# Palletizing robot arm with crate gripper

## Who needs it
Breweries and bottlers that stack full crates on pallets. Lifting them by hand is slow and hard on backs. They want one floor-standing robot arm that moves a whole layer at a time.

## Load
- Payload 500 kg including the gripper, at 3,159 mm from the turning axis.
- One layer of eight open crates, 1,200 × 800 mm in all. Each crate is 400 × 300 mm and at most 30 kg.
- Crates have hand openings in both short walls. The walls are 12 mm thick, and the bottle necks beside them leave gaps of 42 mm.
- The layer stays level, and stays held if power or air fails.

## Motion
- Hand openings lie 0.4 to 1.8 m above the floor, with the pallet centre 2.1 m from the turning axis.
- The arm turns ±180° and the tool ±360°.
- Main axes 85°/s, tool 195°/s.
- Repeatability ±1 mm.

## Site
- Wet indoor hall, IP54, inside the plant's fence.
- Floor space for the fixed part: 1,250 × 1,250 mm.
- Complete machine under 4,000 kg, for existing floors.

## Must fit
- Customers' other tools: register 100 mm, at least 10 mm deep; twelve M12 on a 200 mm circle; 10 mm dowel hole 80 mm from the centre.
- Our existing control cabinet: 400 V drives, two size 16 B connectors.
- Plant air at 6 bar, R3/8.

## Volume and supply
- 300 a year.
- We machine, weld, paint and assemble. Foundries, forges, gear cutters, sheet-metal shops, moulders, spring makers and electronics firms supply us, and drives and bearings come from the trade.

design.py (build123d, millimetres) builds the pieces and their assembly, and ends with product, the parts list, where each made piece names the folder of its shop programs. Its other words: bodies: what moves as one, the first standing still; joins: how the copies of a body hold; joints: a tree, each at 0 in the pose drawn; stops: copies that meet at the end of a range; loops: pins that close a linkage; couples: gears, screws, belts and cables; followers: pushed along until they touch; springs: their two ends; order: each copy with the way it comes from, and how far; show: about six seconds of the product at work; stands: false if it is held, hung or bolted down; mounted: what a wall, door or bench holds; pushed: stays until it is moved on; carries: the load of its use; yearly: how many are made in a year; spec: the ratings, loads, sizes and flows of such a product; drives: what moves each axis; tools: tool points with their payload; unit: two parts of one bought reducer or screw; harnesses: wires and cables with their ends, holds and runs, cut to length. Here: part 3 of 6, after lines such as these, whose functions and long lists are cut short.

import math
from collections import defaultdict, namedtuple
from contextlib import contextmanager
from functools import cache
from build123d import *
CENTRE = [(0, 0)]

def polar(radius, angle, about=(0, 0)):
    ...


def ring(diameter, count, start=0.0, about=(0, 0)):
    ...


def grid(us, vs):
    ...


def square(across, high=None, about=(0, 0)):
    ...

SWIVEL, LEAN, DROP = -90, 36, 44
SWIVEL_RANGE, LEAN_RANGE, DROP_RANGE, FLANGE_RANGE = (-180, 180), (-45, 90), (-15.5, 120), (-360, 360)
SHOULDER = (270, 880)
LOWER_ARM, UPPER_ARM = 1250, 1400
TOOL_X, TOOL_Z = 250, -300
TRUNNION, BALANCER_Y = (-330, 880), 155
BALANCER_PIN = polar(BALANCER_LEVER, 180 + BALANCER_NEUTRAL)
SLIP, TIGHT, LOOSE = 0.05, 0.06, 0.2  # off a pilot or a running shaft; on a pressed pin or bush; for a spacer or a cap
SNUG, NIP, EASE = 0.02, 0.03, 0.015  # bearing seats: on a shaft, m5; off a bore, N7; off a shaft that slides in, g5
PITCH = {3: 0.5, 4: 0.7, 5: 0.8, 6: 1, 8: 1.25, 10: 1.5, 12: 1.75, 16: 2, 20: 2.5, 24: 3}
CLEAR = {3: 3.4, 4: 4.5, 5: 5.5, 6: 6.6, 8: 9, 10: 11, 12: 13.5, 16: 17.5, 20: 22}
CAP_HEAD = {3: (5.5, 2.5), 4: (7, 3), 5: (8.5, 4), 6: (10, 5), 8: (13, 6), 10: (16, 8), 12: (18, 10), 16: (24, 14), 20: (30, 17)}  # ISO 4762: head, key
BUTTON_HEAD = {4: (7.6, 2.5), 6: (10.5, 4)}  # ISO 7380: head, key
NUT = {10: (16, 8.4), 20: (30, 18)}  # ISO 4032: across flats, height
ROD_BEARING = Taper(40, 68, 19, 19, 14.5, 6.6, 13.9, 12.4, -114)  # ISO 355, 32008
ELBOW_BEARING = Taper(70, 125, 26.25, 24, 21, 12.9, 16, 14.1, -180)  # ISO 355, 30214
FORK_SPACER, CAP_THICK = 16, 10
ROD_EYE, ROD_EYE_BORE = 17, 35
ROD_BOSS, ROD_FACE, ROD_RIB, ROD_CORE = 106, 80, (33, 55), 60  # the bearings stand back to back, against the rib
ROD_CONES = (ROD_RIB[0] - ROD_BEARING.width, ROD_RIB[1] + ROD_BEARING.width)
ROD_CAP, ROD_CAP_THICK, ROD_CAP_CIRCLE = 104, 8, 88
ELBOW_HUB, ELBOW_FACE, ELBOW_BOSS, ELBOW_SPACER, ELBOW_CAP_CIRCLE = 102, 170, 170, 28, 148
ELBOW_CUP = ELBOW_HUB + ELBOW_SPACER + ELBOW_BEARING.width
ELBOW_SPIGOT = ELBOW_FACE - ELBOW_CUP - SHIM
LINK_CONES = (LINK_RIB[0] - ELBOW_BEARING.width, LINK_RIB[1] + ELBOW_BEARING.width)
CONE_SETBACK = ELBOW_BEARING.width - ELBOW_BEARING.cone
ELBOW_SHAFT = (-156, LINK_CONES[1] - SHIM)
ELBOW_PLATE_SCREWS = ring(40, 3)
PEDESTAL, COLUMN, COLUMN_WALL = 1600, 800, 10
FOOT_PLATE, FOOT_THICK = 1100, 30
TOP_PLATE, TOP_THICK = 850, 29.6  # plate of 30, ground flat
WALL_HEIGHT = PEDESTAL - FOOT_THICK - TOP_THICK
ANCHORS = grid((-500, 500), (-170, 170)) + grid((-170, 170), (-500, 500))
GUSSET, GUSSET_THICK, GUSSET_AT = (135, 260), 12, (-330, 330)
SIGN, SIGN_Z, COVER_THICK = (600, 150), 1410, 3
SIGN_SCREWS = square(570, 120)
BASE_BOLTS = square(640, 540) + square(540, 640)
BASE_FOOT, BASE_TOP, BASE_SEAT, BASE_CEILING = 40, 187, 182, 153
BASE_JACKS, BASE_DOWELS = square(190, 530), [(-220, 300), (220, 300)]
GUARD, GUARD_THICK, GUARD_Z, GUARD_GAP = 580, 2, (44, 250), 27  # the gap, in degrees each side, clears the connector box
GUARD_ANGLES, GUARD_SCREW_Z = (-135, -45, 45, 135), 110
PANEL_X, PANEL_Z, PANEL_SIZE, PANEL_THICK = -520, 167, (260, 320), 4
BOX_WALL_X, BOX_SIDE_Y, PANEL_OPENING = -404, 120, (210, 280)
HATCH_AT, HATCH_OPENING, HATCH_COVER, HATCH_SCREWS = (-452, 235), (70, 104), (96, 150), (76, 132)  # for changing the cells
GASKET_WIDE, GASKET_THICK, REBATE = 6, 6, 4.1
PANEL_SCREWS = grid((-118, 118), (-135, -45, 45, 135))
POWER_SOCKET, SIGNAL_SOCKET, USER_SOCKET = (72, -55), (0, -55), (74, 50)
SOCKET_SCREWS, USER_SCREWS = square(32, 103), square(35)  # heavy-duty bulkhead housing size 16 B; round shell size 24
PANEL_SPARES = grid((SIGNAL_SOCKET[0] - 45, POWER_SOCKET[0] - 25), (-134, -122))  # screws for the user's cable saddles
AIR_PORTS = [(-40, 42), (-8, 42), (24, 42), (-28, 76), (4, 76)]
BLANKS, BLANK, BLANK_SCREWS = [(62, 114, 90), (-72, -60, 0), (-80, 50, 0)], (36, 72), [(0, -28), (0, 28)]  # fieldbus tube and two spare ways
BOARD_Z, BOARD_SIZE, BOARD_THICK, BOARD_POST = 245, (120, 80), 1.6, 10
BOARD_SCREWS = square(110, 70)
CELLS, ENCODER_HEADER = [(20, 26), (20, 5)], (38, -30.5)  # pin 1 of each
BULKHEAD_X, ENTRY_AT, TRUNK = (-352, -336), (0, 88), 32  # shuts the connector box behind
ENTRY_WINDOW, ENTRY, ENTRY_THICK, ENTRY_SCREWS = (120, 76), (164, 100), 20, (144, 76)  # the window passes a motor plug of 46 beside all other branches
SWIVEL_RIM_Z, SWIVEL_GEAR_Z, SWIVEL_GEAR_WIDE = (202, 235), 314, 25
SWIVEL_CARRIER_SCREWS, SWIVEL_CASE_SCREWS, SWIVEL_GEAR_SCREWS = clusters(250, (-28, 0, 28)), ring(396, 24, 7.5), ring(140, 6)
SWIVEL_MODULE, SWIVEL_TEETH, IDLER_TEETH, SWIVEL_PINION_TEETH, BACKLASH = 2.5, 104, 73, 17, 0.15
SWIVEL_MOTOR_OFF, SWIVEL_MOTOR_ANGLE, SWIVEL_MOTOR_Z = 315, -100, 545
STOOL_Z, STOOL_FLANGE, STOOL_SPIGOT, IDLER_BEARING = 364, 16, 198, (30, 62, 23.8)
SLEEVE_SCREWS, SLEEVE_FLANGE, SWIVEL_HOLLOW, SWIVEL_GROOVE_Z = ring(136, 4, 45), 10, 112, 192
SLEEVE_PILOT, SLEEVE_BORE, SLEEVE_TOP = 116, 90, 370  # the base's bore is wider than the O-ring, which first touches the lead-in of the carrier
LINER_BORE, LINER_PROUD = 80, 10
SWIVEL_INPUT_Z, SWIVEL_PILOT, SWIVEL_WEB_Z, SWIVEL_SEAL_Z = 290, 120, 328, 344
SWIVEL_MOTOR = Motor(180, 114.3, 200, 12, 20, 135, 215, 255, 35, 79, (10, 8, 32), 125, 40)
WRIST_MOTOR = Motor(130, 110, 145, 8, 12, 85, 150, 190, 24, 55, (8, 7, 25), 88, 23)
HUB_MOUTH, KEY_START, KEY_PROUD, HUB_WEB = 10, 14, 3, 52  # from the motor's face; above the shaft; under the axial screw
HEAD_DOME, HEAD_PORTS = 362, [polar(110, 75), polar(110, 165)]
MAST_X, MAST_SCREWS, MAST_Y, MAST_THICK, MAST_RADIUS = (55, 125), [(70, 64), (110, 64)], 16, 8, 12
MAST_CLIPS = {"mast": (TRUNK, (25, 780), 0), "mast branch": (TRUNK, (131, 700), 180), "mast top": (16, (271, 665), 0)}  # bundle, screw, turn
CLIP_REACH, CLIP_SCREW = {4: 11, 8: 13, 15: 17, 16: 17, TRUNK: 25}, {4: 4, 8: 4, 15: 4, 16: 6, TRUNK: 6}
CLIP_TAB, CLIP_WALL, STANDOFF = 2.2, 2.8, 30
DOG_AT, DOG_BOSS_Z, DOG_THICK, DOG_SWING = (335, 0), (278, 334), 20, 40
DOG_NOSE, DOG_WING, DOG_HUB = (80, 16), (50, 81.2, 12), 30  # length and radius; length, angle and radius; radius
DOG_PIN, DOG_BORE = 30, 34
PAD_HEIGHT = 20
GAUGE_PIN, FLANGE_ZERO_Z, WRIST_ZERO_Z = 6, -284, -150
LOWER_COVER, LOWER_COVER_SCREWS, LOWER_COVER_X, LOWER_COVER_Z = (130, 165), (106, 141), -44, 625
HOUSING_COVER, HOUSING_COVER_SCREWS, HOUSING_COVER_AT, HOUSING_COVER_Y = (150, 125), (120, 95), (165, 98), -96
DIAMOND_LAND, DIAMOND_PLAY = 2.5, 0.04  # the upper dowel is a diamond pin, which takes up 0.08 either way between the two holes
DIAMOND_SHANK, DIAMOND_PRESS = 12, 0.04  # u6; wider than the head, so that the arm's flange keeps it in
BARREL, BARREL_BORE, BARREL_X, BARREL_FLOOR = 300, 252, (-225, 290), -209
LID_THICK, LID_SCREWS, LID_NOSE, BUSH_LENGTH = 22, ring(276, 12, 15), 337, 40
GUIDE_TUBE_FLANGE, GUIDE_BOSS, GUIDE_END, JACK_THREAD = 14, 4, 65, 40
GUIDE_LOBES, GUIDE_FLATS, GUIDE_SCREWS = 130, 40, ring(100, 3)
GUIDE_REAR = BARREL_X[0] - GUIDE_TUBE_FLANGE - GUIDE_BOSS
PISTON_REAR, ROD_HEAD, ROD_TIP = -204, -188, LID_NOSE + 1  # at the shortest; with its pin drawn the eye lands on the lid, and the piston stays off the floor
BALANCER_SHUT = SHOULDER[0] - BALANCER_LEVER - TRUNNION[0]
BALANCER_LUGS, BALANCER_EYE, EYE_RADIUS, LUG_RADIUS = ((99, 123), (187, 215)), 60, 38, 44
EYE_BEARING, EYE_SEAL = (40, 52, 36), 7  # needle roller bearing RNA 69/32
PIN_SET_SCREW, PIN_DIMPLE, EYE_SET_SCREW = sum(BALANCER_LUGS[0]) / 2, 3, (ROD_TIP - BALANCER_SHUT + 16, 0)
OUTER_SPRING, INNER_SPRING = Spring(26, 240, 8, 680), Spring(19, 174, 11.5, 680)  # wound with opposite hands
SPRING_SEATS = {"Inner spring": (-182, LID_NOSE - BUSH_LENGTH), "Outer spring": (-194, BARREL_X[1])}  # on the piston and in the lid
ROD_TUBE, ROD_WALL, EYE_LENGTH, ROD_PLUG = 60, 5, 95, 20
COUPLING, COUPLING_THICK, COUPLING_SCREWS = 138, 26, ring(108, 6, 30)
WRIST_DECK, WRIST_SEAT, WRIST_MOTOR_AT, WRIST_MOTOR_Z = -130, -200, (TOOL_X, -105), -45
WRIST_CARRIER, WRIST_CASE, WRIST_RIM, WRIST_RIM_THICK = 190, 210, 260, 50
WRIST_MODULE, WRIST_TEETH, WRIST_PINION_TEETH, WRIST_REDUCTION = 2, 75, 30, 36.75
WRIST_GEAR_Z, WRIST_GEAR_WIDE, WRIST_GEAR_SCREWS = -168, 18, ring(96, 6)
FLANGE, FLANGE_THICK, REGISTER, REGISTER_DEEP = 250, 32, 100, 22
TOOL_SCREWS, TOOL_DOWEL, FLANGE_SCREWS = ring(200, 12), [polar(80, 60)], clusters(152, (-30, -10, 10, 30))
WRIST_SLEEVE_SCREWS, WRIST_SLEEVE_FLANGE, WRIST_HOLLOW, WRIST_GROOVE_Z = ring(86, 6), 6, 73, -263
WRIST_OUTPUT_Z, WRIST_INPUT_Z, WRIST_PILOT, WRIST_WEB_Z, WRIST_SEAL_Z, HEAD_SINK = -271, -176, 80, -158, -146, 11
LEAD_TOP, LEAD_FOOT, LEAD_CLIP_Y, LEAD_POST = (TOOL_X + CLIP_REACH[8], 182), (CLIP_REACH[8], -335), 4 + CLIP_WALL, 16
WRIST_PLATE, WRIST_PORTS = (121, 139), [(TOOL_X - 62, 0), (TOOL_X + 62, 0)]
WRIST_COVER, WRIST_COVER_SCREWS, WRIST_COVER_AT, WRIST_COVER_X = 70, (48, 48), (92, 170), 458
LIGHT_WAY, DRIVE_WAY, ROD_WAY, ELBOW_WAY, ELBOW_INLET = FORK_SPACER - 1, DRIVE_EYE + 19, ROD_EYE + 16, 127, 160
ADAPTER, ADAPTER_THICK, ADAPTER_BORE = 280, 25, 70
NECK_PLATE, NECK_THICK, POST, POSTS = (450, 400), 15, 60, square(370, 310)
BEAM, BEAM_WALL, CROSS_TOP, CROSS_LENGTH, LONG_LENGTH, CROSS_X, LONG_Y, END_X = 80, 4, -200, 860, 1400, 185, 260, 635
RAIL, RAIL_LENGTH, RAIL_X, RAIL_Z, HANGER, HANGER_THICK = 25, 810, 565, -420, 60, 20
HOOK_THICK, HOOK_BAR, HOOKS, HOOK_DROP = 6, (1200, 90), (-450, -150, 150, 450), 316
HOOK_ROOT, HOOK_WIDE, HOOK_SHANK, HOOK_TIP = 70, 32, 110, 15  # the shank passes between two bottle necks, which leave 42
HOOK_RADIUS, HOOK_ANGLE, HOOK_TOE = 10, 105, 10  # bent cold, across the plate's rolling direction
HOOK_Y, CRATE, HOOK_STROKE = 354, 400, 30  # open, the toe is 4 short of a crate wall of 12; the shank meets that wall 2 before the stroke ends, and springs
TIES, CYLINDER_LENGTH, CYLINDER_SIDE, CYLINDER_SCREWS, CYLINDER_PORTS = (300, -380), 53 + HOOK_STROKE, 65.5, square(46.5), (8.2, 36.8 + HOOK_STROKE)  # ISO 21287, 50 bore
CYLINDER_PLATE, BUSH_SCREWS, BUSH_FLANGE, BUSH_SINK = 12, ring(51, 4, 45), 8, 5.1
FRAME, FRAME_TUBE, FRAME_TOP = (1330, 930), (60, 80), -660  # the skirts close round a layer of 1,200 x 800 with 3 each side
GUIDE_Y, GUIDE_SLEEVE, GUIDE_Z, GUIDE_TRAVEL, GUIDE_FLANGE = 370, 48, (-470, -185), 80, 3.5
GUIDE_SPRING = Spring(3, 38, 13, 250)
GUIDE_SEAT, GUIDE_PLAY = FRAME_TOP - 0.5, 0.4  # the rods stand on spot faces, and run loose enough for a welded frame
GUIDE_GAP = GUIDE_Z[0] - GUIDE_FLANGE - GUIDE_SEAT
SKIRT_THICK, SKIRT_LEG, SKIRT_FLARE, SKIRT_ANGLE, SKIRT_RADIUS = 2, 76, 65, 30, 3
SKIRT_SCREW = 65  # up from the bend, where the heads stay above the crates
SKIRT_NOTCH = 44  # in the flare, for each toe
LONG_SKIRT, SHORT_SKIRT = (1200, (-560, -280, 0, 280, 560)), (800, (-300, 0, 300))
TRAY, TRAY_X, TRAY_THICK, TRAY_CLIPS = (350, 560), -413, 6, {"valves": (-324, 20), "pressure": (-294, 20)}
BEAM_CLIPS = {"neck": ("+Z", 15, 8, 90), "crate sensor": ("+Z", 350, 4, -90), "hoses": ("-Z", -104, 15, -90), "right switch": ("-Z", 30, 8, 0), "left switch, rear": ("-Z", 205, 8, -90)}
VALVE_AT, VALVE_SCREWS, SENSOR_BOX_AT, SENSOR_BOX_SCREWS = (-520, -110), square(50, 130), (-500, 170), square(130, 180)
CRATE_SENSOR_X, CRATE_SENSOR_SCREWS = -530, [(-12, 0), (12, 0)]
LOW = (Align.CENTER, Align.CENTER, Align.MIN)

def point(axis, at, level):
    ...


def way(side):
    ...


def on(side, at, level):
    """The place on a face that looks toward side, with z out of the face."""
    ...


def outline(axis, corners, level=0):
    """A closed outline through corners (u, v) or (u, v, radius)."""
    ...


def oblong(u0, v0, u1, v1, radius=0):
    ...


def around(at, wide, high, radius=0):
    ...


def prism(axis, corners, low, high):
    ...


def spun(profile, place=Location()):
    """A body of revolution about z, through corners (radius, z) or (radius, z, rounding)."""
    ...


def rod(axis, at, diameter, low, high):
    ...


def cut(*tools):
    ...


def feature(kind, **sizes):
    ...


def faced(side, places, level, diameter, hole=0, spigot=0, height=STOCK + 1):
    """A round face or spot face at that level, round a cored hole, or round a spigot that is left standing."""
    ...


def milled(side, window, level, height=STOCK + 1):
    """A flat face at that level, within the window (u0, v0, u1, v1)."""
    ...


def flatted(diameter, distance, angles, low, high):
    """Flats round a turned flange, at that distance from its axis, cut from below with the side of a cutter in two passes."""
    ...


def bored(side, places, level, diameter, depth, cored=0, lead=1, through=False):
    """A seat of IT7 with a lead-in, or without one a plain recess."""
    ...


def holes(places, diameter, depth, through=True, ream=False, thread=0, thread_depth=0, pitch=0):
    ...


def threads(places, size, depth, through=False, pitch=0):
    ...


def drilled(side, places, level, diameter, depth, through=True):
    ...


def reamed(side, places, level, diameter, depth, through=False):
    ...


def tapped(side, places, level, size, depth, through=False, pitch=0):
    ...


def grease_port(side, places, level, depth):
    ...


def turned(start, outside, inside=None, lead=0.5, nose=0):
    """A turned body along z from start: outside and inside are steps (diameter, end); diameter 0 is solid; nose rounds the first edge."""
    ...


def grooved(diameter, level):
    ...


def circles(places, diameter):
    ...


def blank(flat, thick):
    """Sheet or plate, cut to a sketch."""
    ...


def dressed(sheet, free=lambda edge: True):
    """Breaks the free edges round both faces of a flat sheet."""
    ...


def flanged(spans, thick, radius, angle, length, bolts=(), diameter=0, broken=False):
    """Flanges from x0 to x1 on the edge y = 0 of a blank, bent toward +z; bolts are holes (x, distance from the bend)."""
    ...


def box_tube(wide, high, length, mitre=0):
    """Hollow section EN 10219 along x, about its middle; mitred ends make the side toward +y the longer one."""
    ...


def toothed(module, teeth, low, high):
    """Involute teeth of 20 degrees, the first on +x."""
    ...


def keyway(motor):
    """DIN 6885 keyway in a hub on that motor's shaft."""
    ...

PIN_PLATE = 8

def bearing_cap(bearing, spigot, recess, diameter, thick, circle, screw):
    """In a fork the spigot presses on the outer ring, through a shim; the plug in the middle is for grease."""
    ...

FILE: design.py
def make_elbow_cap():
    return bearing_cap(ELBOW_BEARING, ELBOW_SPIGOT, 102, ELBOW_BOSS, CAP_THICK, ELBOW_CAP_CIRCLE, 8)


def make_rod_cap():
    return bearing_cap(ROD_BEARING, 4, 56, ROD_CAP, ROD_CAP_THICK, ROD_CAP_CIRCLE, 6)


def make_elbow_seal_cap():
    with BuildPart() as cap:
        turned(-ELBOW_SPIGOT, [(ELBOW_BEARING.outer - SLIP, 0), (ELBOW_BOSS, CAP_THICK)], [(102, -7), (86, -1), (100, CAP_THICK)], lead=1)  # shaft seal 80 x 100 x 10
        drilled("+Z", ring(ELBOW_CAP_CIRCLE, 4, 45), CAP_THICK, CLEAR[8], CAP_THICK)
        # one of four holes meets the grease inlet, however the cap is turned
        holes([Rot(0, 0, 90 * k) * on("+X", (0, ELBOW_INLET - ELBOW_FACE), ELBOW_BEARING.outer / 2) for k in range(4)], 3, 12)
    return cap.part


def make_elbow_shaft():
    seat = ELBOW_BEARING.bore
    with BuildPart() as shaft:
        turned(ELBOW_SHAFT[0], [(seat + SNUG, -ELBOW_HUB - ELBOW_SPACER), (90, -ELBOW_HUB), (seat + TIGHT, ELBOW_HUB), (seat + SNUG, ELBOW_SHAFT[1])], lead=1)
        tapped("+Z", ELBOW_PLATE_SCREWS, ELBOW_SHAFT[1], 8, 20)
    return shaft.part


def make_elbow_spacer():
    with BuildPart() as spacer:
        turned(0, [(90, ELBOW_SPACER)], [(ELBOW_BEARING.bore + LOOSE, ELBOW_SPACER)], lead=1)
    return spacer.part


def make_elbow_sleeve():
    length = LINK_CONES[0] - ELBOW_CUP + CONE_SETBACK
    with BuildPart() as sleeve:
        turned(0, [(80, 30), (90, length)], [(ELBOW_BEARING.bore + LOOSE, length)])
    return sleeve.part


def make_elbow_end_plate():
    with BuildPart() as plate:
        with BuildSketch() as flat:
            Circle(40)
            circles(ELBOW_PLATE_SCREWS, CLEAR[8])
        blank(flat, PIN_PLATE)
    return plate.part


def make_rod_pin():
    start = 0.5 - 2 * ROD_EYE
    with BuildPart() as pin:
        turned(start, [(ROD_EYE_BORE - SLIP, 0), (ROD_BEARING.bore + SNUG, ROD_CONES[1]), (50, ROD_FACE - 1)])
        tapped("-Z", CENTRE, start, 12, 26)
    return pin.part


def make_rod_spacer():
    """The seal runs on it; its length is ground at assembly to preload the pair of bearings, and drawn nominal"""
    with BuildPart() as spacer:
        turned(0, [(50, ROD_CONES[0])], [(ROD_BEARING.bore + LOOSE, ROD_CONES[0])])
    return spacer.part


def make_pin_plate():
    with BuildPart() as plate:
        with BuildSketch() as flat:
            Circle(24)
            circles(CENTRE, CLEAR[12])
        blank(flat, PIN_PLATE)
    return plate.part


# ---------------------------------------------------------------- Levelling rods

ROD_SPIGOT = ROD_TUBE - 2 * ROD_WALL - 0.5
REAR_TUBE, FRONT_TUBE = LOWER_ARM - 2 * EYE_LENGTH, UPPER_ARM / 2 - EYE_LENGTH - COUPLING_THICK


def make_rod_eye():
    with BuildPart() as eye:
        turned(-ROD_TUBE / 2, [(ROD_TUBE, EYE_LENGTH), (ROD_SPIGOT, EYE_LENGTH + ROD_PLUG)], lead=1, nose=26)
        for side in ("+Y", "-Y"):
            milled(side, (-42, -42, 42, 62), ROD_EYE * way(side).Y, ROD_TUBE / 2 - ROD_EYE + 0.5)
        bored("+Y", CENTRE, ROD_EYE, ROD_EYE_BORE, 2 * ROD_EYE + 0.5, lead=0.5, through=True)
    return eye.part


def rod_tube(length):
    with BuildPart() as tube:
        with BuildSketch():
            Circle(ROD_TUBE / 2)
            Circle(ROD_TUBE / 2 - ROD_WALL, mode=Mode.SUBTRACT)
        extrude(amount=length)
        feature("sawn", axis="Z", section={"type": "tube", "d": ROD_TUBE, "wall": ROD_WALL}, low=0, high=length, mitre=0)
        drilled("+X", [(0, 60)], ROD_TUBE / 2, 3, ROD_WALL + 1)  # vent for welding
    return tube.part


def make_rear_rod_tube():
    return rod_tube(REAR_TUBE)


def make_front_rod_tube():
    return rod_tube(FRONT_TUBE)


def make_rod_coupling():
    with BuildPart() as coupling:
        turned(0, [(COUPLING, COUPLING_THICK - 8), (ROD_TUBE, COUPLING_THICK), (ROD_SPIGOT, COUPLING_THICK + ROD_PLUG)], lead=1)
        reamed("-Z", CENTRE, 0, 10, 14)
        drilled("-Z", COUPLING_SCREWS, 0, CLEAR[10], COUPLING_THICK - 8)
    return coupling.part


# ---------------------------------------------------------------- Gears, sleeves and flange, inside

def tips(module, teeth):
    return module * (teeth + 2)

def make_swivel_gear():
    top = SWIVEL_GEAR_Z + SWIVEL_GEAR_WIDE
    with BuildPart() as gear:
        turned(SWIVEL_INPUT_Z, [(160, SWIVEL_GEAR_Z), (tips(SWIVEL_MODULE, SWIVEL_TEETH), top)], [(SWIVEL_PILOT, SWIVEL_WEB_Z), (220, top)])
        drilled("+Z", SWIVEL_GEAR_SCREWS, SWIVEL_WEB_Z, CLEAR[8], SWIVEL_WEB_Z - SWIVEL_INPUT_Z)
        toothed(SWIVEL_MODULE, SWIVEL_TEETH, SWIVEL_GEAR_Z, top)
    return gear.part


def make_idler_gear():
    _, outer, wide = IDLER_BEARING
    with BuildPart() as gear:
        turned(0, [(tips(SWIVEL_MODULE, IDLER_TEETH), SWIVEL_GEAR_WIDE), (80, wide + 4)], [(outer - NIP, wide), (55, wide + 4)])  # bearing 3206
        toothed(SWIVEL_MODULE, IDLER_TEETH, 0, SWIVEL_GEAR_WIDE)
    return gear.part


def hub_bore(motor):
    """The motor's shaft bottoms in the hub, and a screw M8 draws it there."""
    return [(15, -motor.shaft_length - HUB_WEB), (CLEAR[8], -motor.shaft_length), (motor.shaft, -HUB_MOUTH)]


def make_swivel_pinion():
    low = SWIVEL_GEAR_Z - 2 - SWIVEL_MOTOR_Z
    high = low + SWIVEL_GEAR_WIDE + 4
    with BuildPart() as pinion:
        turned(low, [(tips(SWIVEL_MODULE, SWIVEL_PINION_TEETH), high), (36, STOOL_Z - 1 - SWIVEL_MOTOR_Z), (50 - EASE, -HUB_MOUTH)], hub_bore(SWIVEL_MOTOR))
        keyway(SWIVEL_MOTOR)
        toothed(SWIVEL_MODULE, SWIVEL_PINION_TEETH, low, high)
    return pinion.part


def make_idler_pin():
    top = STOOL_Z + 1 - SWIVEL_GEAR_Z
    with BuildPart() as pin:
        turned(-5, [(38, 0), (IDLER_BEARING[0] - EASE, IDLER_BEARING[2]), (IDLER_BEARING[0] - SLIP, top)])
        tapped("+Z", CENTRE, top, 10, 24)
    return pin.part


def make_swivel_sleeve():
    with BuildPart() as sleeve:
        turned(BASE_CEILING - SLEEVE_FLANGE, [(156, BASE_CEILING), (SLEEVE_PILOT - SLIP, BASE_SEAT - 2), (SWIVEL_HOLLOW - SLIP, SWIVEL_GROOVE_Z + 8), (100 - SLIP, SLEEVE_TOP)],
               [(SLEEVE_BORE, SLEEVE_TOP)], lead=1.5)
        grooved(SWIVEL_HOLLOW, SWIVEL_GROOVE_Z)
        drilled("-Z", SLEEVE_SCREWS, BASE_CEILING - SLEEVE_FLANGE, CLEAR[8], SLEEVE_FLANGE)
    return sleeve.part


def make_sleeve_liner():
    """Hangs in the swivel sleeve by its collar and stands out at both ends, so that the harness touches no metal."""
    top = SLEEVE_TOP + LINER_PROUD
    with BuildPart() as liner:
        turned(BASE_CEILING - SLEEVE_FLANGE - LINER_PROUD, [(SLEEVE_BORE - LOOSE, SLEEVE_TOP - 60), (SLEEVE_BORE + 0.1, SLEEVE_TOP), (98, top)], [(LINER_BORE, top)], lead=2)
    return liner.part


def make_wrist_gear():
    top = WRIST_GEAR_Z + WRIST_GEAR_WIDE
    with BuildPart() as gear:
        turned(WRIST_INPUT_Z, [(112, WRIST_GEAR_Z), (tips(WRIST_MODULE, WRIST_TEETH), top)], [(WRIST_PILOT, WRIST_WEB_Z), (120, top)])
        drilled("+Z", WRIST_GEAR_SCREWS, WRIST_WEB_Z, CLEAR[6], WRIST_WEB_Z - WRIST_INPUT_Z)
        toothed(WRIST_MODULE, WRIST_TEETH, WRIST_GEAR_Z, top)
    return gear.part


def make_wrist_pinion():
    low = WRIST_GEAR_Z - 1 - WRIST_MOTOR_Z
    high = low + WRIST_GEAR_WIDE + 2
    with BuildPart() as pinion:
        turned(low, [(tips(WRIST_MODULE, WRIST_PINION_TEETH), high), (42, -HUB_MOUTH)], hub_bore(WRIST_MOTOR))
        keyway(WRIST_MOTOR)
        toothed(WRIST_MODULE, WRIST_PINION_TEETH, low, high)
    return pinion.part


def make_wrist_sleeve():
    seat = TOOL_Z + REGISTER_DEEP
    with BuildPart() as sleeve:
        turned(seat - WRIST_SLEEVE_FLANGE, [(REGISTER - 2, seat), (WRIST_HOLLOW - SLIP, WRIST_GROOVE_Z + 8), (60 - SLIP, WRIST_DECK + 8)], [(52, WRIST_DECK + 8)], lead=1)
        grooved(WRIST_HOLLOW, WRIST_GROOVE_Z)
        drilled("-Z", WRIST_SLEEVE_SCREWS, seat - WRIST_SLEEVE_FLANGE, CLEAR[5], WRIST_SLEEVE_FLANGE)
    return sleeve.part


def make_tool_flange():
    """The tool's face: register 100, twelve M12 on 200, dowel 10."""
    top, seat = TOOL_Z + FLANGE_THICK, TOOL_Z + REGISTER_DEEP
    with BuildPart() as flange:
        turned(TOOL_Z, [(FLANGE, top)], [(REGISTER, seat), (WRIST_HOLLOW, WRIST_OUTPUT_Z), (WRIST_CARRIER, top)], lead=1)
        drilled("-Z", FLANGE_SCREWS, TOOL_Z, CLEAR[10], WRIST_OUTPUT_Z - TOOL_Z)
        bored("-Z", FLANGE_SCREWS, TOOL_Z, 18, HEAD_SINK, cored=CLEAR[10], lead=0)
        tapped("-Z", TOOL_SCREWS, TOOL_Z, 12, 18)
        reamed("-Z", TOOL_DOWEL, TOOL_Z, 10, 10)
        reamed("+X", [(0, FLANGE_ZERO_Z)], FLANGE / 2, GAUGE_PIN, 10)
        tapped("-Z", WRIST_SLEEVE_SCREWS, seat, 5, WRIST_OUTPUT_Z - seat, through=True)
    return flange.part


# ---------------------------------------------------------------- Balancer, inside

INNER_SEATS, OUTER_SEATS = SPRING_SEATS.values()
EYE_THREAD = 28
ROD_STUD = {"d": 30, "pitch": 2, "from": ROD_TIP + 4, "to": ROD_TIP + EYE_THREAD - 2}


def make_balancer_lid():
    front = BARREL_X[1]
    with BuildPart() as lid:
        turned(front - 10, [(BARREL_BORE + 2 - LOOSE, front), (BARREL - 4, front + LID_THICK), (90, LID_NOSE)],
               [(OUTER_SPRING.outer + 2, OUTER_SEATS[1]), (INNER_SPRING.outer + 2, INNER_SEATS[1]), (65, LID_NOSE)], lead=1)
        drilled("+Z", LID_SCREWS, front + LID_THICK, CLEAR[10], LID_THICK)
    return lid.part


def make_guide_tube():
    """A threaded bar M20 x 400, run in from behind in place of the plug, bears on the floor of the rod's bore and jacks the rod out, so that its pin is free."""
    rear = BARREL_X[0]
    back = rear - GUIDE_TUBE_FLANGE
    with BuildPart() as guide:
        turned(GUIDE_REAR, [(60, back), (GUIDE_LOBES, rear), (44 - SLIP, BARREL_FLOOR), (40 - SLIP, GUIDE_END)],
               [(0, GUIDE_REAR + JACK_THREAD), (28, GUIDE_END - 10), (30, GUIDE_END)], lead=1)
        tapped("-Z", CENTRE, GUIDE_REAR, 20, JACK_THREAD + 2 * PITCH[20])
        flatted(GUIDE_LOBES, GUIDE_FLATS, (60, 180, 300), back, rear)
        drilled("-Z", GUIDE_SCREWS, back, CLEAR[10], GUIDE_TUBE_FLANGE)
    return guide.part


def make_balancer_rod():
    with BuildPart() as pull:
        turned(PISTON_REAR, [(72, ROD_HEAD), (60 - SLIP, ROD_TIP), (ROD_STUD["d"] - 3, ROD_STUD["from"]), (ROD_STUD["d"], ROD_STUD["to"])],
               [(44, PISTON_REAR + BUSH_LENGTH), (42, GUIDE_END + 7), (0, ROD_STUD["to"])], lead=1)
        feature("stud", **ROD_STUD)
        drilled("-Y", [(0, GUIDE_END - 5)], -30, 5, 10)  # vents the bore
    return pull.part


def make_balancer_piston():
    """Each spring stands on a step of its own, round a pilot."""
    outer, inner = (spring.outer - 2 * spring.wire - 2 for spring in (OUTER_SPRING, INNER_SPRING))
    top = INNER_SEATS[0] + 14
    with BuildPart() as piston:
        turned(PISTON_REAR, [(OUTER_SPRING.outer, OUTER_SEATS[0]), (outer, INNER_SEATS[0]), (inner, top)], [(73, ROD_HEAD), (60, top)], lead=1)
    return piston.part


def make_balancer_eye():
    back = ROD_TIP - BALANCER_SHUT
    with BuildPart() as eye:
        with BuildSketch() as side:
            add(Face(outline("Z", [(back, -EYE_RADIUS, 3), (EYE_RADIUS, -EYE_RADIUS, EYE_RADIUS), (EYE_RADIUS, EYE_RADIUS, EYE_RADIUS), (back, EYE_RADIUS, 3)])))
        extrude(amount=BALANCER_EYE / 2, both=True)
        feature("contour", side="+Z", face=side.sketch.face(), half=BALANCER_EYE / 2)
        bored("+Z", CENTRE, BALANCER_EYE / 2, EYE_BEARING[1] - NIP, BALANCER_EYE + 0.5, through=True)
        grease_port("-Y", CENTRE, -EYE_RADIUS, EYE_RADIUS - EYE_BEARING[1] / 2 + 1)  # onto the groove in the bearing's ring
        tapped("-X", CENTRE, back, ROD_STUD["d"], EYE_THREAD, pitch=ROD_STUD["pitch"])
        tapped("-Y", [EYE_SET_SCREW], -EYE_RADIUS, 8, EYE_RADIUS - ROD_STUD["d"] / 2 + 2, through=True)  # locks the rod's thread
    return eye.part


def make_balancer_pin():
    """The needles and both seals run on its hardened skin."""
    with BuildPart() as pin:
        turned(BALANCER_LUGS[0][0], [(EYE_BEARING[0] - EASE, BALANCER_LUGS[1][1])], lead=2)
        tapped("-Z", CENTRE, BALANCER_LUGS[0][0], 12, 18)  # for a puller
        drilled("-X", [(0, PIN_SET_SCREW)], -20, 8.5, PIN_DIMPLE, through=False)  # the set screw enters here
    return pin.part


def coil(spring, fitted):
    with BuildPart() as tube:
        with BuildSketch():
            Circle(spring.outer / 2)
            Circle(spring.outer / 2 - spring.wire, mode=Mode.SUBTRACT)
        extrude(amount=fitted)
        feature("spring", wire=spring.wire, outer=spring.outer, active_coils=spring.coils, free_length=spring.free, fitted_length=fitted)
    return tube.part


def balancer_span(lean):
    return Vector(SHOULDER[0] - TRUNNION[0], 0, SHOULDER[1] - TRUNNION[1]) + point("Y", BALANCER_PIN, 0).rotate(Axis.Y, lean)


BALANCER_SPAN = balancer_span(LEAN)
BALANCER_OUT, BALANCER_STROKE = (balancer_span(lean).length - BALANCER_SHUT for lean in (LEAN, LEAN_RANGE[1]))


def make_outer_spring():
    return coil(OUTER_SPRING, OUTER_SEATS[1] - OUTER_SEATS[0] - BALANCER_OUT)


def make_inner_spring():
    return coil(INNER_SPRING, INNER_SEATS[1] - INNER_SEATS[0] - BALANCER_OUT)


# ---------------------------------------------------------------- Covers, panel and brackets

def cover(size, radius, screws, screw=6):
    with BuildPart() as plate:
        with BuildSketch() as flat:
            RectangleRounded(*size, radius)
            circles(screws, CLEAR[screw])
        blank(flat, COVER_THICK)
    return plate.part


def make_lower_arm_cover():
    return cover(LOWER_COVER, 12, square(*LOWER_COVER_SCREWS))


def make_elbow_cover():
    return cover(HOUSING_COVER, 24, square(*HOUSING_COVER_SCREWS))


def make_wrist_cover():
    return cover((WRIST_COVER, WRIST_COVER), 10, square(*WRIST_COVER_SCREWS))


def make_blank_cover():
    return cover(BLANK, 5, BLANK_SCREWS, 4)


def make_battery_cover():
    return cover(HATCH_COVER, 8, square(*HATCH_SCREWS))


def gasket(opening):
    """Drawn at its free thickness"""
    with BuildPart() as seal:
        with BuildSketch() as flat:
            RectangleRounded(*(size + 2 * GASKET_WIDE for size in opening), 2 * GASKET_WIDE)
            RectangleRounded(*opening, GASKET_WIDE, mode=Mode.SUBTRACT)
        blank(flat, GASKET_THICK)
    return seal.part


def make_panel_gasket():
    return gasket(PANEL_OPENING)


def make_cover_gasket():
    return gasket(HATCH_OPENING)


def make_sign_plate():
    with BuildPart() as plate:
        add(cover(SIGN, 6, SIGN_SCREWS))
        dressed(plate)
    return plate.part


def make_connector_panel():
    with BuildPart() as panel:
        with BuildSketch() as flat:
            RectangleRounded(*PANEL_SIZE, 10)
            circles(PANEL_SCREWS, CLEAR[6])
            circles([USER_SOCKET], 36)
            circles(AIR_PORTS, 20.5)
            circles([at[:2] for at in BLANKS], 22)
            with Locations(POWER_SOCKET, SIGNAL_SOCKET):
                RectangleRounded(36, 86, 3, mode=Mode.SUBTRACT)
        blank(flat, PANEL_THICK)
        dressed(panel)
        fittings = [(Pos(POWER_SOCKET), SOCKET_SCREWS), (Pos(SIGNAL_SOCKET), SOCKET_SCREWS), (Pos(USER_SOCKET), USER_SCREWS), (Pos(), PANEL_SPARES),
                    *[(Pos(x, y) * Rot(0, 0, turn), BLANK_SCREWS) for x, y, turn in BLANKS]]
        threads([place * Pos(*at, PANEL_THICK) for place, screws in fittings for at in screws], 4, PANEL_THICK, through=True)
    return panel.part


def make_splash_guard():
    with BuildPart() as guard:
        with BuildSketch(Plane.XZ.rotated((0, 0, GUARD_GAP - 180))):
            with Locations((GUARD / 2, GUARD_Z[0])):
                Rectangle(GUARD_THICK, GUARD_Z[1] - GUARD_Z[0], align=(Align.MAX, Align.MIN))
        revolve(axis=Axis.Z, revolution_arc=360 - 2 * GUARD_GAP)
        cut(*[rod("X", (0, GUARD_SCREW_Z), 7, 0, GUARD).rotate(Axis.Z, angle) for angle in GUARD_ANGLES])
    return guard.part


MAST_FOOT = HEAD_DOME + MAST_THICK + MAST_RADIUS


def make_cable_mast():
    """Holds the harness on the swivel axis, high above the sleeve, and leads it on to the foot of the lower arm; drawn as seen from the left"""
    rear, front = MAST_X
    corners = [(rear, MAST_FOOT, 0), (front, MAST_FOOT, 0), (front, 645, 30), (290, 645, 10), (290, 685, 10), (185, 715, 30), (60, 798, 15), (0, 798, 10), (0, 762, 10), (rear, 690, 40)]
    with BuildPart() as mast:
        with BuildSketch() as flat:
            add(Face(outline("Z", [(-x, z - MAST_FOOT, radius) for x, z, radius in corners[::-1]])))
        blank(flat, MAST_THICK)
        flanged([(-front, -rear)], MAST_THICK, MAST_RADIUS, 90, 48, [(-x, y - MAST_Y - MAST_THICK - MAST_RADIUS) for x, y in MAST_SCREWS], 7)
        tapped("+Z", [(-x, z - MAST_FOOT) for _, (x, z), _ in MAST_CLIPS.values()], MAST_THICK, 6, MAST_THICK, through=True)
    return mast.part


def make_lead_post():
    """Reaches over the junction box, and holds the tool lead's upper clamp."""
    with BuildPart() as post:
        turned(LEAD_CLIP_Y, [(LEAD_POST, WRIST_PLATE[0])])
        tapped("-Z", CENTRE, LEAD_CLIP_Y, 4, 10)
        tapped("+Z", CENTRE, WRIST_PLATE[0], 8, 16)
    return post.part


def make_swivel_dog():
    """About its pin, with the nose toward +x; it holds the drive's peak torque, and is renewed after a crash."""
    (nose, nose_radius), (wing, angle, wing_radius) = DOG_NOSE, DOG_WING
    x, y = polar(wing, angle)
    half = [(nose + nose_radius, nose_radius, nose_radius), (42, nose_radius, 20), (x + wing_radius, 42, 15), (x + wing_radius, y + wing_radius, wing_radius),
            (x - wing_radius, y + wing_radius, wing_radius), (x - wing_radius, 36, 12), (-DOG_HUB, 14, 25)]
    with BuildPart() as dog:
        with BuildSketch() as flat:
            add(Face(outline("Z", half + [(u, -v, radius) for u, v, radius in half[::-1]])))
            circles(CENTRE, DOG_BORE)
        blank(flat, DOG_THICK)
    return dog.part


def make_dog_pin():
    with BuildPart() as pin:
        turned(DOG_BOSS_Z[0] - DOG_BOSS_Z[1] + 2, [(DOG_PIN + TIGHT, 0), (DOG_BORE - 2 * LOOSE, DOG_THICK + 0.5), (46, DOG_THICK + 8)], lead=1)
    return pin.part


def make_battery_board():
    """Feeds the four encoders, and keeps their turn counts while the controller is off"""
    with BuildPart() as board:
        with BuildSketch():
            Rectangle(*BOARD_SIZE)
            circles(BOARD_SCREWS, 3.2)
            circles([(x + u, y + v) for x, y in CELLS for u, v in ((-2.75, -6), (-49.23, 6))], 2.64)  # pegs of the AA holders
            circles([(ENCODER_HEADER[0] - u, ENCODER_HEADER[1] - 4.32) for u in (2.16, 30.86)], 3)  # pegs of the Micro-Fit header
        extrude(amount=BOARD_THICK)
    return board.part


# ---------------------------------------------------------------- Pedestal

def make_foot_plate():
    with BuildPart() as plate:
        with BuildSketch() as flat:
            RectangleRounded(FOOT_PLATE, FOOT_PLATE, 40)
            circles(CENTRE, 500)
        blank(flat, FOOT_THICK)
        dressed(plate)
        drilled("+Z", ANCHORS, FOOT_THICK, CLEAR[20], FOOT_THICK)
    return plate.part


def make_top_plate():
    with BuildPart() as plate:
        with BuildSketch() as flat:
            RectangleRounded(TOP_PLATE, TOP_PLATE, 20)
        blank(flat, TOP_THICK)
        dressed(plate)
        tapped("+Z", BASE_BOLTS, TOP_THICK, 20, TOP_THICK, through=True)
        reamed("+Z", BASE_DOWELS, TOP_THICK, 20, TOP_THICK, through=True)
    return plate.part


def make_column_wall():
    """Four walls stand round in turn, each with one edge against the next."""
    with BuildPart() as wall:
        with BuildSketch() as flat:
            with Locations((COLUMN_WALL / 2, WALL_HEIGHT / 2)):
                Rectangle(COLUMN - COLUMN_WALL, WALL_HEIGHT)
        blank(flat, COLUMN_WALL)
        dressed(wall, lambda edge: edge.center() == Vector(COLUMN / 2, WALL_HEIGHT / 2, COLUMN_WALL))  # the column's corner; the other edges are welded
    return wall.part


def make_column_front():
    with BuildPart() as wall:
        add(make_column_wall())
        tapped("+Z", [(x, y + SIGN_Z - FOOT_THICK) for x, y in SIGN_SCREWS], COLUMN_WALL, 6, COLUMN_WALL, through=True)
    return wall.part


def make_gusset():
    out, high = GUSSET
    with BuildPart() as gusset:
        with BuildSketch() as flat:
            Polygon((20, 0), (out, 0), (out, 25), (25, high), (0, high), (0, 20), align=None)
        blank(flat, GUSSET_THICK)
    return gusset.part


# ---------------------------------------------------------------- Gripper

NECK_Z = -ADAPTER_THICK - NECK_THICK
HANG = CROSS_TOP - 2 * BEAM - RAIL_Z  # from the rails up to the long beams


def make_tool_adapter():
    with BuildPart() as adapter:
        turned(-ADAPTER_THICK, [(ADAPTER, 0), (REGISTER - SLIP, 8)], [(ADAPTER_BORE, 8)], lead=1)
        drilled("+Z", TOOL_SCREWS, 0, CLEAR[12], ADAPTER_THICK)
        reamed("+Z", TOOL_DOWEL, 0, 10, ADAPTER_THICK, through=True)
    return adapter.part


def make_neck_plate():
    with BuildPart() as plate:
        with BuildSketch() as flat:
            RectangleRounded(*NECK_PLATE, 15)
            circles(CENTRE, ADAPTER_BORE + 20)
        blank(flat, NECK_THICK)
        dressed(plate)
        drilled("+Z", TOOL_SCREWS, NECK_THICK, CLEAR[12], NECK_THICK)
        reamed("+Z", TOOL_DOWEL, NECK_THICK, 10, NECK_THICK, through=True)
    return plate.part


def make_post():
    with BuildPart() as post:
        box_tube(POST, POST, NECK_Z - CROSS_TOP)
        drilled("+Z", CENTRE, POST / 2, 4, BEAM_WALL)  # vent for welding
    return post.part


def make_cross_beam():
    with BuildPart() as beam:
        box_tube(BEAM, BEAM, CROSS_LENGTH)
        for side, along, bundle, _ in BEAM_CLIPS.values():
            tapped(side, [(along, 0)], BEAM / 2 * way(side).Z, CLIP_SCREW[bundle], BEAM_WALL, through=True)
    return beam.part


def make_end_beam():
    with BuildPart() as beam:
        box_tube(BEAM, BEAM, CROSS_LENGTH)
        drilled("+Z", [(-GUIDE_Y, 0), (GUIDE_Y, 0)], BEAM / 2, GUIDE_SLEEVE, BEAM)
    return beam.part


def make_long_beam():
    with BuildPart() as beam:
        box_tube(BEAM, BEAM, LONG_LENGTH)
    return beam.part


def make_guide_sleeve():
    low, high = GUIDE_Z
    with BuildPart() as sleeve:
        turned(low, [(GUIDE_SLEEVE + 6, CROSS_TOP - BEAM), (GUIDE_SLEEVE - LOOSE, high)], [(30, high)])
        reamed("+Z", CENTRE, high, 32, high - low, through=True)  # flanged bushes 25 x 32
    return sleeve.part


def make_guide_rod():
    """Its shoulder stops the centring frame's lift."""
    top = GUIDE_Z[1] + GUIDE_FLANGE
    with BuildPart() as guide:
        turned(GUIDE_SEAT, [(30, GUIDE_SEAT + GUIDE_GAP - GUIDE_TRAVEL), (25 - GUIDE_PLAY, top)])
        tapped("-Z", CENTRE, GUIDE_SEAT, 12, 30)
        tapped("+Z", CENTRE, top, 12, 26)
    return guide.part


def make_guide_spring():
    return coil(GUIDE_SPRING, GUIDE_GAP)


def make_rail_hanger():
    with BuildPart() as hanger:
        with BuildSketch() as flat:
            add(Face(outline("Z", [(-HANGER / 2, -HANGER / 2, 15), (HANGER / 2, -HANGER / 2, 15), (HANGER / 2, HANG), (-HANGER / 2, HANG)])))
        blank(flat, HANGER_THICK)
        tapped("-Y", [(0, HANGER_THICK / 2)], -HANGER / 2, 8, HANGER / 2 - 10, through=True)
        reamed("+Z", CENTRE, HANGER_THICK, RAIL, HANGER_THICK, through=True)
    return hanger.part


def make_rail():
    with BuildPart() as rail:
        turned(-RAIL_LENGTH / 2, [(RAIL - SLIP, RAIL_LENGTH / 2)], lead=1)
    return rail.part


def make_cylinder_plate():
    with BuildPart() as plate:
        with BuildSketch() as flat:
            add(Face(outline("Z", [(-40, -40, 8), (40, -40, 8), (40, HANG), (-40, HANG)])))
        blank(flat, CYLINDER_PLATE)
        drilled("+Z", CYLINDER_SCREWS, CYLINDER_PLATE, CLEAR[8], CYLINDER_PLATE)
    return plate.part


def make_lead_bracket():
    """Reaches from the rear cross beam to the flange's axis, and holds the tool lead's lower clamp."""
    (x, z), root = LEAD_FOOT, BEAM / 2 - CROSS_X
    with BuildPart() as bracket:
        with BuildSketch() as flat:
            add(Face(outline("Z", [(root, CROSS_TOP - 20), (root, CROSS_TOP - 70), (x - 25, z - 12, 10), (x + 12, z - 12, 6), (x + 12, z + 12, 6)])))
        blank(flat, TRAY_THICK)
        tapped("+Z", [LEAD_FOOT], TRAY_THICK, 4, TRAY_THICK, through=True)
    return bracket.part


def make_hook_bar():
    """Four hooks, which reach through the handle openings of four crates from inside.

    Each toe takes one half of its shank's width, so that the toes of the two inner bars pass each other.
    """
    (long, high), half, root = HOOK_BAR, HOOK_WIDE / 2, HOOK_ROOT / 2
    under, top = HOOK_DROP - high / 2, HOOK_DROP + high / 2
    finger = [(-root, under, 25), (-half, HOOK_SHANK, 100), (-half, 50, 30), (half - HOOK_TIP, 12, 30), (half - HOOK_TIP, 0, 0), (half, 0, 0), (half, HOOK_SHANK, 100), (root, under, 25)]
    fingers = [(x + u, v, radius) for x in HOOKS for u, v, radius in finger]
    with BuildPart() as bar:
        with BuildSketch() as flat:
            add(Face(outline("Z", [(-long / 2, top, 8), (-long / 2, under, 8), *fingers, (long / 2, under, 8), (long / 2, top, 8)])))
            circles(grid((-RAIL_X, RAIL_X), [HOOK_DROP]), 40.5)  # flanged ball bush 25 x 40
            circles(grid([-x for x in (*TIES, CROSS_X)], [HOOK_DROP]), CLEAR[10])
            circles(grid(TIES, [HOOK_DROP]), 26)  # the other pair's ties pass here
        blank(flat, HOOK_THICK)
        dressed(bar, lambda edge: edge.center().Y > 1)
        flanged([(x + half - HOOK_TIP, x + half) for x in HOOKS], HOOK_THICK, HOOK_RADIUS, HOOK_ANGLE, HOOK_TOE)
        tapped("+Z", [(rail + x, HOOK_DROP + y) for rail in (-RAIL_X, RAIL_X) for x, y in BUSH_SCREWS], HOOK_THICK, 5, HOOK_THICK, through=True)
    return bar.part


def make_tie_rod():
    with BuildPart() as tie:
        turned(HOOK_THICK, [(20, CRATE)])
        tapped("-Z", CENTRE, HOOK_THICK, 10, 20)
        tapped("+Z", CENTRE, CRATE, 10, 20)
    return tie.part


def frame_bar(length, skirt):
    wide, high = FRAME_TUBE
    box_tube(wide, high, length - wide, 45)
    tapped("-Y", grid(skirt[1], [SKIRT_SCREW - high / 2]), -wide / 2, 4, BEAM_WALL, through=True)


def make_frame_side():
    with BuildPart() as bar:
        frame_bar(FRAME[0], LONG_SKIRT)
        tapped("+Y", [(CRATE_SENSOR_X + x, z) for x, z in CRATE_SENSOR_SCREWS], FRAME_TUBE[0] / 2, 4, BEAM_WALL, through=True)
    return bar.part


def make_frame_end():
    with BuildPart() as bar:
        frame_bar(FRAME[1], SHORT_SKIRT)
        faced("+Z", [(-GUIDE_Y, 0), (GUIDE_Y, 0)], FRAME_TUBE[1] / 2 + GUIDE_SEAT - FRAME_TOP, GUIDE_SPRING.outer + 2, height=1)
        drilled("+Z", [(-GUIDE_Y, 0), (GUIDE_Y, 0)], FRAME_TUBE[1] / 2, CLEAR[12], BEAM_WALL)
        drilled("-Z", [(-GUIDE_Y, 0), (GUIDE_Y, 0)], -FRAME_TUBE[1] / 2, 21, BEAM_WALL)  # lets the screw's head in
    return bar.part


def skirt(length, screws, notches=()):
    ends = [-length / 2, *[x + side * SKIRT_NOTCH / 2 for x in notches for side in (-1, 1)], length / 2]
    with BuildPart() as sheet:
        with BuildSketch() as flat:
            Rectangle(length, SKIRT_LEG, align=(Align.CENTER, Align.MIN))
            circles(grid(screws, [SKIRT_SCREW]), 5)
        blank(flat, SKIRT_THICK)
        flanged(list(zip(ends[::2], ends[1::2])), SKIRT_THICK, SKIRT_RADIUS, SKIRT_ANGLE, SKIRT_FLARE, broken=True)
    return sheet.part


def make_long_skirt():
    return skirt(*LONG_SKIRT, HOOKS)


def make_short_skirt():
    return skirt(*SHORT_SKIRT)


def make_tray():
    with BuildPart() as tray:
        with BuildSketch() as flat:
            with Locations((TRAY_X, 0)):
                RectangleRounded(*TRAY, 10)
            with Locations((TRAY_X + 50, VALVE_AT[1] - 10)):
                RectangleRounded(150, 130, 30, mode=Mode.SUBTRACT)  # the hoses go down here
            with Locations((TRAY_X + 83, SENSOR_BOX_AT[1] - 5)):
                RectangleRounded(100, 100, 15, mode=Mode.SUBTRACT)  # the switches' leads come up here
        blank(flat, TRAY_THICK)
        dressed(tray)
        tapped("+Z", [(at[0] + x, at[1] + y) for at, screws in ((VALVE_AT, VALVE_SCREWS), (SENSOR_BOX_AT, SENSOR_BOX_SCREWS)) for x, y in screws], TRAY_THICK, 5, TRAY_THICK, through=True)
        tapped("+Z", TRAY_CLIPS.values(), TRAY_THICK, 4, TRAY_THICK, through=True)
    return tray.part


# ---------------------------------------------------------------- Bought parts

HIGH = (Align.CENTER, Align.CENTER, Align.MAX)
PLAY = 0.03  # between the parts of a bought unit


def hexagon(across, low, high):
    return prism("Z", ring(across / math.cos(math.pi / 6), 6), low, high)


def shank(size, length):
    return [(0, -length), (size / 2 - 0.6, -length), (size / 2, 0.6 - length), (size / 2, 0)]


def make_cap_screw(size, length):
    head, key = CAP_HEAD[size]
    with BuildPart() as screw:
        add(spun([*shank(size, length), (head / 2, 0), (head / 2, 0.9 * size), (0.44 * head, size), (0, size)]))
        cut(hexagon(key, 0.45 * size, size))
    return screw.part


def make_button_screw(size, length):
    (head, key), high = BUTTON_HEAD[size], 0.55 * size
    with BuildPart() as screw:
        add(spun([*shank(size, length), (head / 2, 0), (head / 2, 0.1 * size), (0.4 * head, high * 2 / 3), (0.4 * size, high), (0, high)]))
        cut(hexagon(key, 0.2 * size, high))
    return screw.part


def make_headless_screw(size, length, key):
    with BuildPart() as screw:
        add(spun([*shank(size, length), (0, 0)]))
        cut(hexagon(key, -min(key, length / 2), 0))
    return screw.part


def make_nut(size, across, high):
    with BuildPart() as nut:
        add(hexagon(across, 0, high))
        Hole(size / 2)
    return nut.part


def make_ring(bore, outer, high):
    with BuildPart() as washer:
        Cylinder(outer / 2, high, align=LOW)
        Hole(bore / 2)
    return washer.part


def make_dowel(diameter, length):
    with BuildPart() as dowel:
        Cylinder(diameter / 2, length, align=LOW)
        chamfer(dowel.edges().filter_by(GeomType.CIRCLE), diameter / 10)
    return dowel.part

def make_diamond_pin(diameter, length):
    """The shank is pressed in to just under the joint face; the head is relieved along y, and bears on two lands along x."""
    seat, head, lead, shoulder = (DIAMOND_SHANK + DIAMOND_PRESS) / 2, (diameter - DIAMOND_PLAY) / 2, diameter / 10, length / 2 - LOOSE
    side = [(head, -DIAMOND_LAND / 2), (head, DIAMOND_LAND / 2), (0, head - lead)]
    with BuildPart() as pin:
        add(spun([(0, 0), (seat - lead, 0), (seat, lead), (seat, shoulder), (head, shoulder), (head, length - lead), (head - lead, length), (0, length)]))
        cut(rod("Z", (0, 0), 2 * diameter, shoulder, length) - prism("Z", side + [(-x, -y) for x, y in side], shoulder, length))
    return pin.part


def make_anchor():
    """Stud, washer and nut; the length bonded into the floor is left off"""
    with BuildPart() as anchor:
        turned(-FOOT_THICK, [(20, 0), (37, 3), (20, 32)])
        add(hexagon(NUT[20][0], 3, 3 + NUT[20][1]))
    return anchor.part


def make_eye_bolt():
    with BuildPart() as bolt:
        add(spun([*shank(20, 30), (20, 0), (20, 6), (4.5, 14), (0, 14)]))
        with Locations(Location((0, 0, 35), (90, 0, 0))):
            Torus(28, 8)
    return bolt.part


def make_key(motor):
    wide, high, long = motor.key
    with BuildPart() as key:
        with BuildSketch():
            SlotOverall(long, wide)
        extrude(amount=high)
    return key.part


def make_standoff():
    with BuildPart() as post:
        add(hexagon(10, 0, STANDOFF))
        cut(rod("Z", (0, 0), 6, 0, 13), rod("Z", (0, 0), 6, STANDOFF - 13, STANDOFF))
    return post.part


def make_board_post():
    with BuildPart() as post:
        add(hexagon(5.5, 0, BOARD_POST))
        Cylinder(1.5, 6, align=HIGH)
        cut(rod("Z", (0, 0), 3, 4, BOARD_POST))
    return post.part


def make_p_clip(bundle):
    """About its screw; the bundle runs along y."""
    loop = (-CLIP_REACH[bundle], bundle / 2 + CLIP_WALL)
    with BuildPart() as clip:
        add(prism("Z", [(loop[0], -7.5), (7.5, -7.5, 6), (7.5, 7.5, 6), (loop[0], 7.5)], 0, CLIP_TAB))
        add(rod("Y", loop, bundle + 2 * CLIP_WALL - 0.2, -7.5, 7.5))
        cut(rod("Y", loop, bundle, -8, 8), rod("Z", (0, 0), CLIP_SCREW[bundle] + 0.4, 0, CLIP_TAB))
    return clip.part


def make_cable_entry():
    """Two halves with a rubber insert that seals and grips each wire, and a gasket behind; drawn as one block"""
    with BuildPart() as entry:
        with BuildSketch():
            RectangleRounded(*ENTRY, 9)
            circles(square(*ENTRY_SCREWS), CLEAR[6])
            circles(CENTRE, TRUNK)
        extrude(amount=ENTRY_THICK)
    return entry.part


def make_stop_pad():
    with BuildPart() as pad:
        add(spun([*shank(10, 14), (20, 0), (20, 3), (18, PAD_HEIGHT, 4), (0, PAD_HEIGHT)]))
    return pad.part


def make_tube_plug():
    inside = BEAM - 2 * BEAM_WALL + TIGHT  # its barbed ribs stand further out
    with BuildPart() as plug:
        add(prism("Z", around((0, 0), BEAM, BEAM, 2 * BEAM_WALL), 0, 4))
        add(prism("Z", around((0, 0), inside, inside, BEAM_WALL + 1), -16, 0))
        cut(prism("Z", around((0, 0), inside - 6, inside - 6, 2), -16, 0))
    return plug.part


def make_o_ring(bore):
    with BuildPart() as seal:
        Torus(bore / 2 + 1.5, 1.5)
    return seal.part


def make_shaft_seal(shaft, outer, wide):
    """DIN 3760 A, with the air side on z = 0."""
    radius, room = shaft / 2, (outer - shaft) / 2
    case = [(0.93, 0), (1, 0.1), (1, 0.9), (0.93, 1), (0.72, 1), (0.72, 0.28)]
    lip = [(0.3, 0.28), (0.36, 0.95), (0.23, 0.95), (0, 0.72), (0.2, 0.28), (0.22, 0)]
    with BuildPart() as seal:
        add(spun([(radius + a * room, b * wide) for a, b in case] + [(radius + a * wide, b * wide) for a, b in lip]))
    return seal.part


def make_taper_cup(bearing):
    slope = math.tan(math.radians(bearing.angle))
    with BuildPart() as cup:
        add(spun([(PLAY - bearing.apex * slope, 0), (bearing.outer / 2, 0, 1), (bearing.outer / 2, bearing.cup), (PLAY + (bearing.cup - bearing.apex) * slope, bearing.cup)]))
    return cup.part


def make_taper_cone(bearing):
    """The inner ring with its set of rollers, drawn as the cone that they sweep"""
    outer, inner = math.tan(math.radians(bearing.angle)), math.tan(math.radians(2 * bearing.lean - bearing.angle))
    front, low, high = bearing.width - bearing.cone, bearing.width - 0.87 * bearing.cone, bearing.cup - 0.5
    small, large = (low - bearing.apex) * inner + 0.12 * bearing.roller, (high - bearing.apex) * inner + 0.35 * bearing.roller
    with BuildPart() as cone:
        add(spun([(bearing.bore / 2, front), (small, front), (small, low + 1), ((low - bearing.apex) * outer, low), ((high - bearing.apex) * outer, high), (large, high + 1.5),
                  (large, bearing.width), (bearing.bore / 2, bearing.width, 1)]))
    return cone.part


def ball_track(bore, outer, wide, play):
    return Solid.make_torus((bore + outer) / 4, 0.15 * (outer - bore) + play, Plane.XY.offset(wide / 2))


def make_outer_ring(bore, outer, wide):
    with BuildPart() as race:
        turned(0, [(outer, wide)], [(outer - 0.3 * (outer - bore), wide)])
        cut(ball_track(bore, outer, wide, PLAY))
    return race.part


def make_inner_ring(bore, outer, wide):
    with BuildPart() as race:
        turned(0, [(bore + 0.3 * (outer - bore), wide)], [(bore, wide)])
        add(ball_track(bore, outer, wide, 0))
    return race.part


def make_needle_bearing(bore, outer, wide):
    """The ring with its needles, drawn as the sleeve that they sweep"""
    with BuildPart() as race:
        turned(0, [(outer, wide)], [(bore + PLAY, wide)])
        cut(spun(oblong(outer / 2 - 0.8, wide / 2 - 2, outer / 2, wide / 2 + 2)), rod("X", (0, wide / 2), 3, 0, outer))
    return race.part


def roller_track(bore, outer, wide, play):
    """What the two rows of a spherical roller bearing sweep."""
    return Solid.make_sphere(0.46 * outer + play, Plane.XY.offset(wide / 2)) & rod("Z", (0, 0), outer, 6 - play, wide - 6 + play) - rod("Z", (0, 0), bore + 4, 0, wide)


def make_roller_outer_ring(bore, outer, wide):
    with BuildPart() as race:
        turned(0, [(outer, wide)], [(outer - 0.4 * (outer - bore), wide)])
        cut(roller_track(bore, outer, wide, PLAY))
    return race.part


def make_roller_inner_ring(bore, outer, wide):
    with BuildPart() as race:
        turned(0, [(bore + 0.3 * (outer - bore), wide)], [(bore, wide)])
        add(roller_track(bore, outer, wide, 0))
    return race.part


# Servo motors: the flange's face is z = 0, the shaft points to -z, sockets and key are on +x

def motor_flat(motor):
    return motor.circle / 2 - motor.screw


def rotor_steps(motor):
    """Front journal, magnets, rear journal, brake disc, stub and code disc, as (diameter, end)."""
    return [(motor.shaft + 5, 28), (0.55 * motor.square, motor.stator - 14), (motor.shaft, motor.stator + 24), (0.6 * motor.square, motor.stator + 32), (14, motor.brake + 12), (44, motor.brake + 14)]


def rotor_room(motor):
    corners, start = [(0, -5)], -5
    for k, (diameter, end) in enumerate(rotor_steps(motor)):
        radius, end = diameter / 2 + (0.6 if k % 2 else PLAY), end + (PLAY if k % 2 else -PLAY)
        corners += [(radius, start), (radius, end)]
        start = end
    return spun([*corners, (0, start)])


def key_seat(motor):
    return on("+X", (0, -KEY_START - motor.key[2] / 2), motor.shaft / 2 + KEY_PROUD - motor.key[1]) * Rot(0, 0, 90)


def power_mouth(motor):
    return motor.socket, 0, (motor.stator + motor.brake) / 2 - 0.75 * motor.plug


def encoder_mouth(motor):
    return motor.socket, 0.26 * motor.square, motor.brake + 3


def angled_socket(mouth, diameter, root):
    x, y, z = mouth
    add(rod("X", (y, z + 0.75 * diameter), diameter - 2, root, x))
    add(spun([(0, 0), (diameter / 2, 0), (diameter / 2, 1.35 * diameter, diameter / 10), (0, 1.35 * diameter)], Pos(x, y, z)))


def make_motor_stator(motor):
    flat = motor_flat(motor)
    with BuildPart() as stator:
        with BuildSketch():
            RectangleRounded(motor.square, motor.square, motor.square / 10)
            circles(ring(motor.circle, 4, 45), CLEAR[motor.screw])
        extrude(amount=motor.flange)
        with BuildSketch(Plane.XY.offset(motor.flange)):
            RegularPolygon(flat, 8, major_radius=False, rotation=22.5)
            with PolarLocations(flat, 4), GridLocations(0, flat / 4, 1, 3):
                Rectangle(6, 6, mode=Mode.SUBTRACT)
        extrude(amount=motor.stator - motor.flange)
        Cylinder((motor.spigot - SLIP) / 2, 4, align=HIGH)
        cut(rotor_room(motor))
    return stator.part


def make_motor_rotor(motor):
    with BuildPart() as rotor:
        turned(-motor.shaft_length, [(motor.shaft - PLAY, -4), *rotor_steps(motor)], [(8, 22 - motor.shaft_length), (0, rotor_steps(motor)[-1][1])])
        cut(make_key(motor).moved(key_seat(motor)))
    return rotor.part


def make_motor_brake(motor):
    flat = motor_flat(motor)
    with BuildPart() as brake:
        with BuildSketch(Plane.XY.offset(motor.stator)):
            RegularPolygon(flat, 8, major_radius=False, rotation=22.5)
        extrude(amount=motor.brake - motor.stator)
        chamfer(brake.edges().group_by(Axis.Z)[-1], 6)
        chamfer(brake.edges().group_by(Axis.Z)[0], 1.5)
        add(prism("X", around((0, (motor.stator + motor.brake) / 2), 1.5 * motor.plug, 1.5 * motor.plug, 5), flat - 1, (flat + motor.socket - motor.plug / 2) / 2))
        angled_socket(power_mouth(motor), motor.plug, flat)
        cut(rotor_room(motor))
    return brake.part


def make_motor_encoder(motor):
    with BuildPart() as encoder:
        add(spun([(0, motor.brake), (0.38 * motor.square, motor.brake), (0.37 * motor.square, motor.length, 8), (0, motor.length)]))
        angled_socket(encoder_mouth(motor), 17, 0)
        cut(rotor_room(motor))
    return encoder.part


# Two-stage cycloidal reducers: the carrier turns in the case on its two main bearings, drawn as one rib

def carrier_body(diameter, low, high, play=0):
    radius, third = diameter / 2 - SLIP / 2 + play, (high - low) / 3
    return spun([(0, low - play), (radius, low - play), (radius, low + third - play), (radius + 4, low + third - play), (radius + 4, high - third + play), (radius, high - third + play),
                 (radius, high + play), (0, high + play)])


def grease_outlet(outlet, carrier):
    """For a DIN 906 plug M10 x 1, at the far end of the reducer from the inlet."""
    depth = abs(outlet[2]) - carrier / 2 + 1
    cut(spun([(0, 1), (0, -depth), (3, -depth), (3, -11), (5, -11), (5, 1)], on(*outlet)))
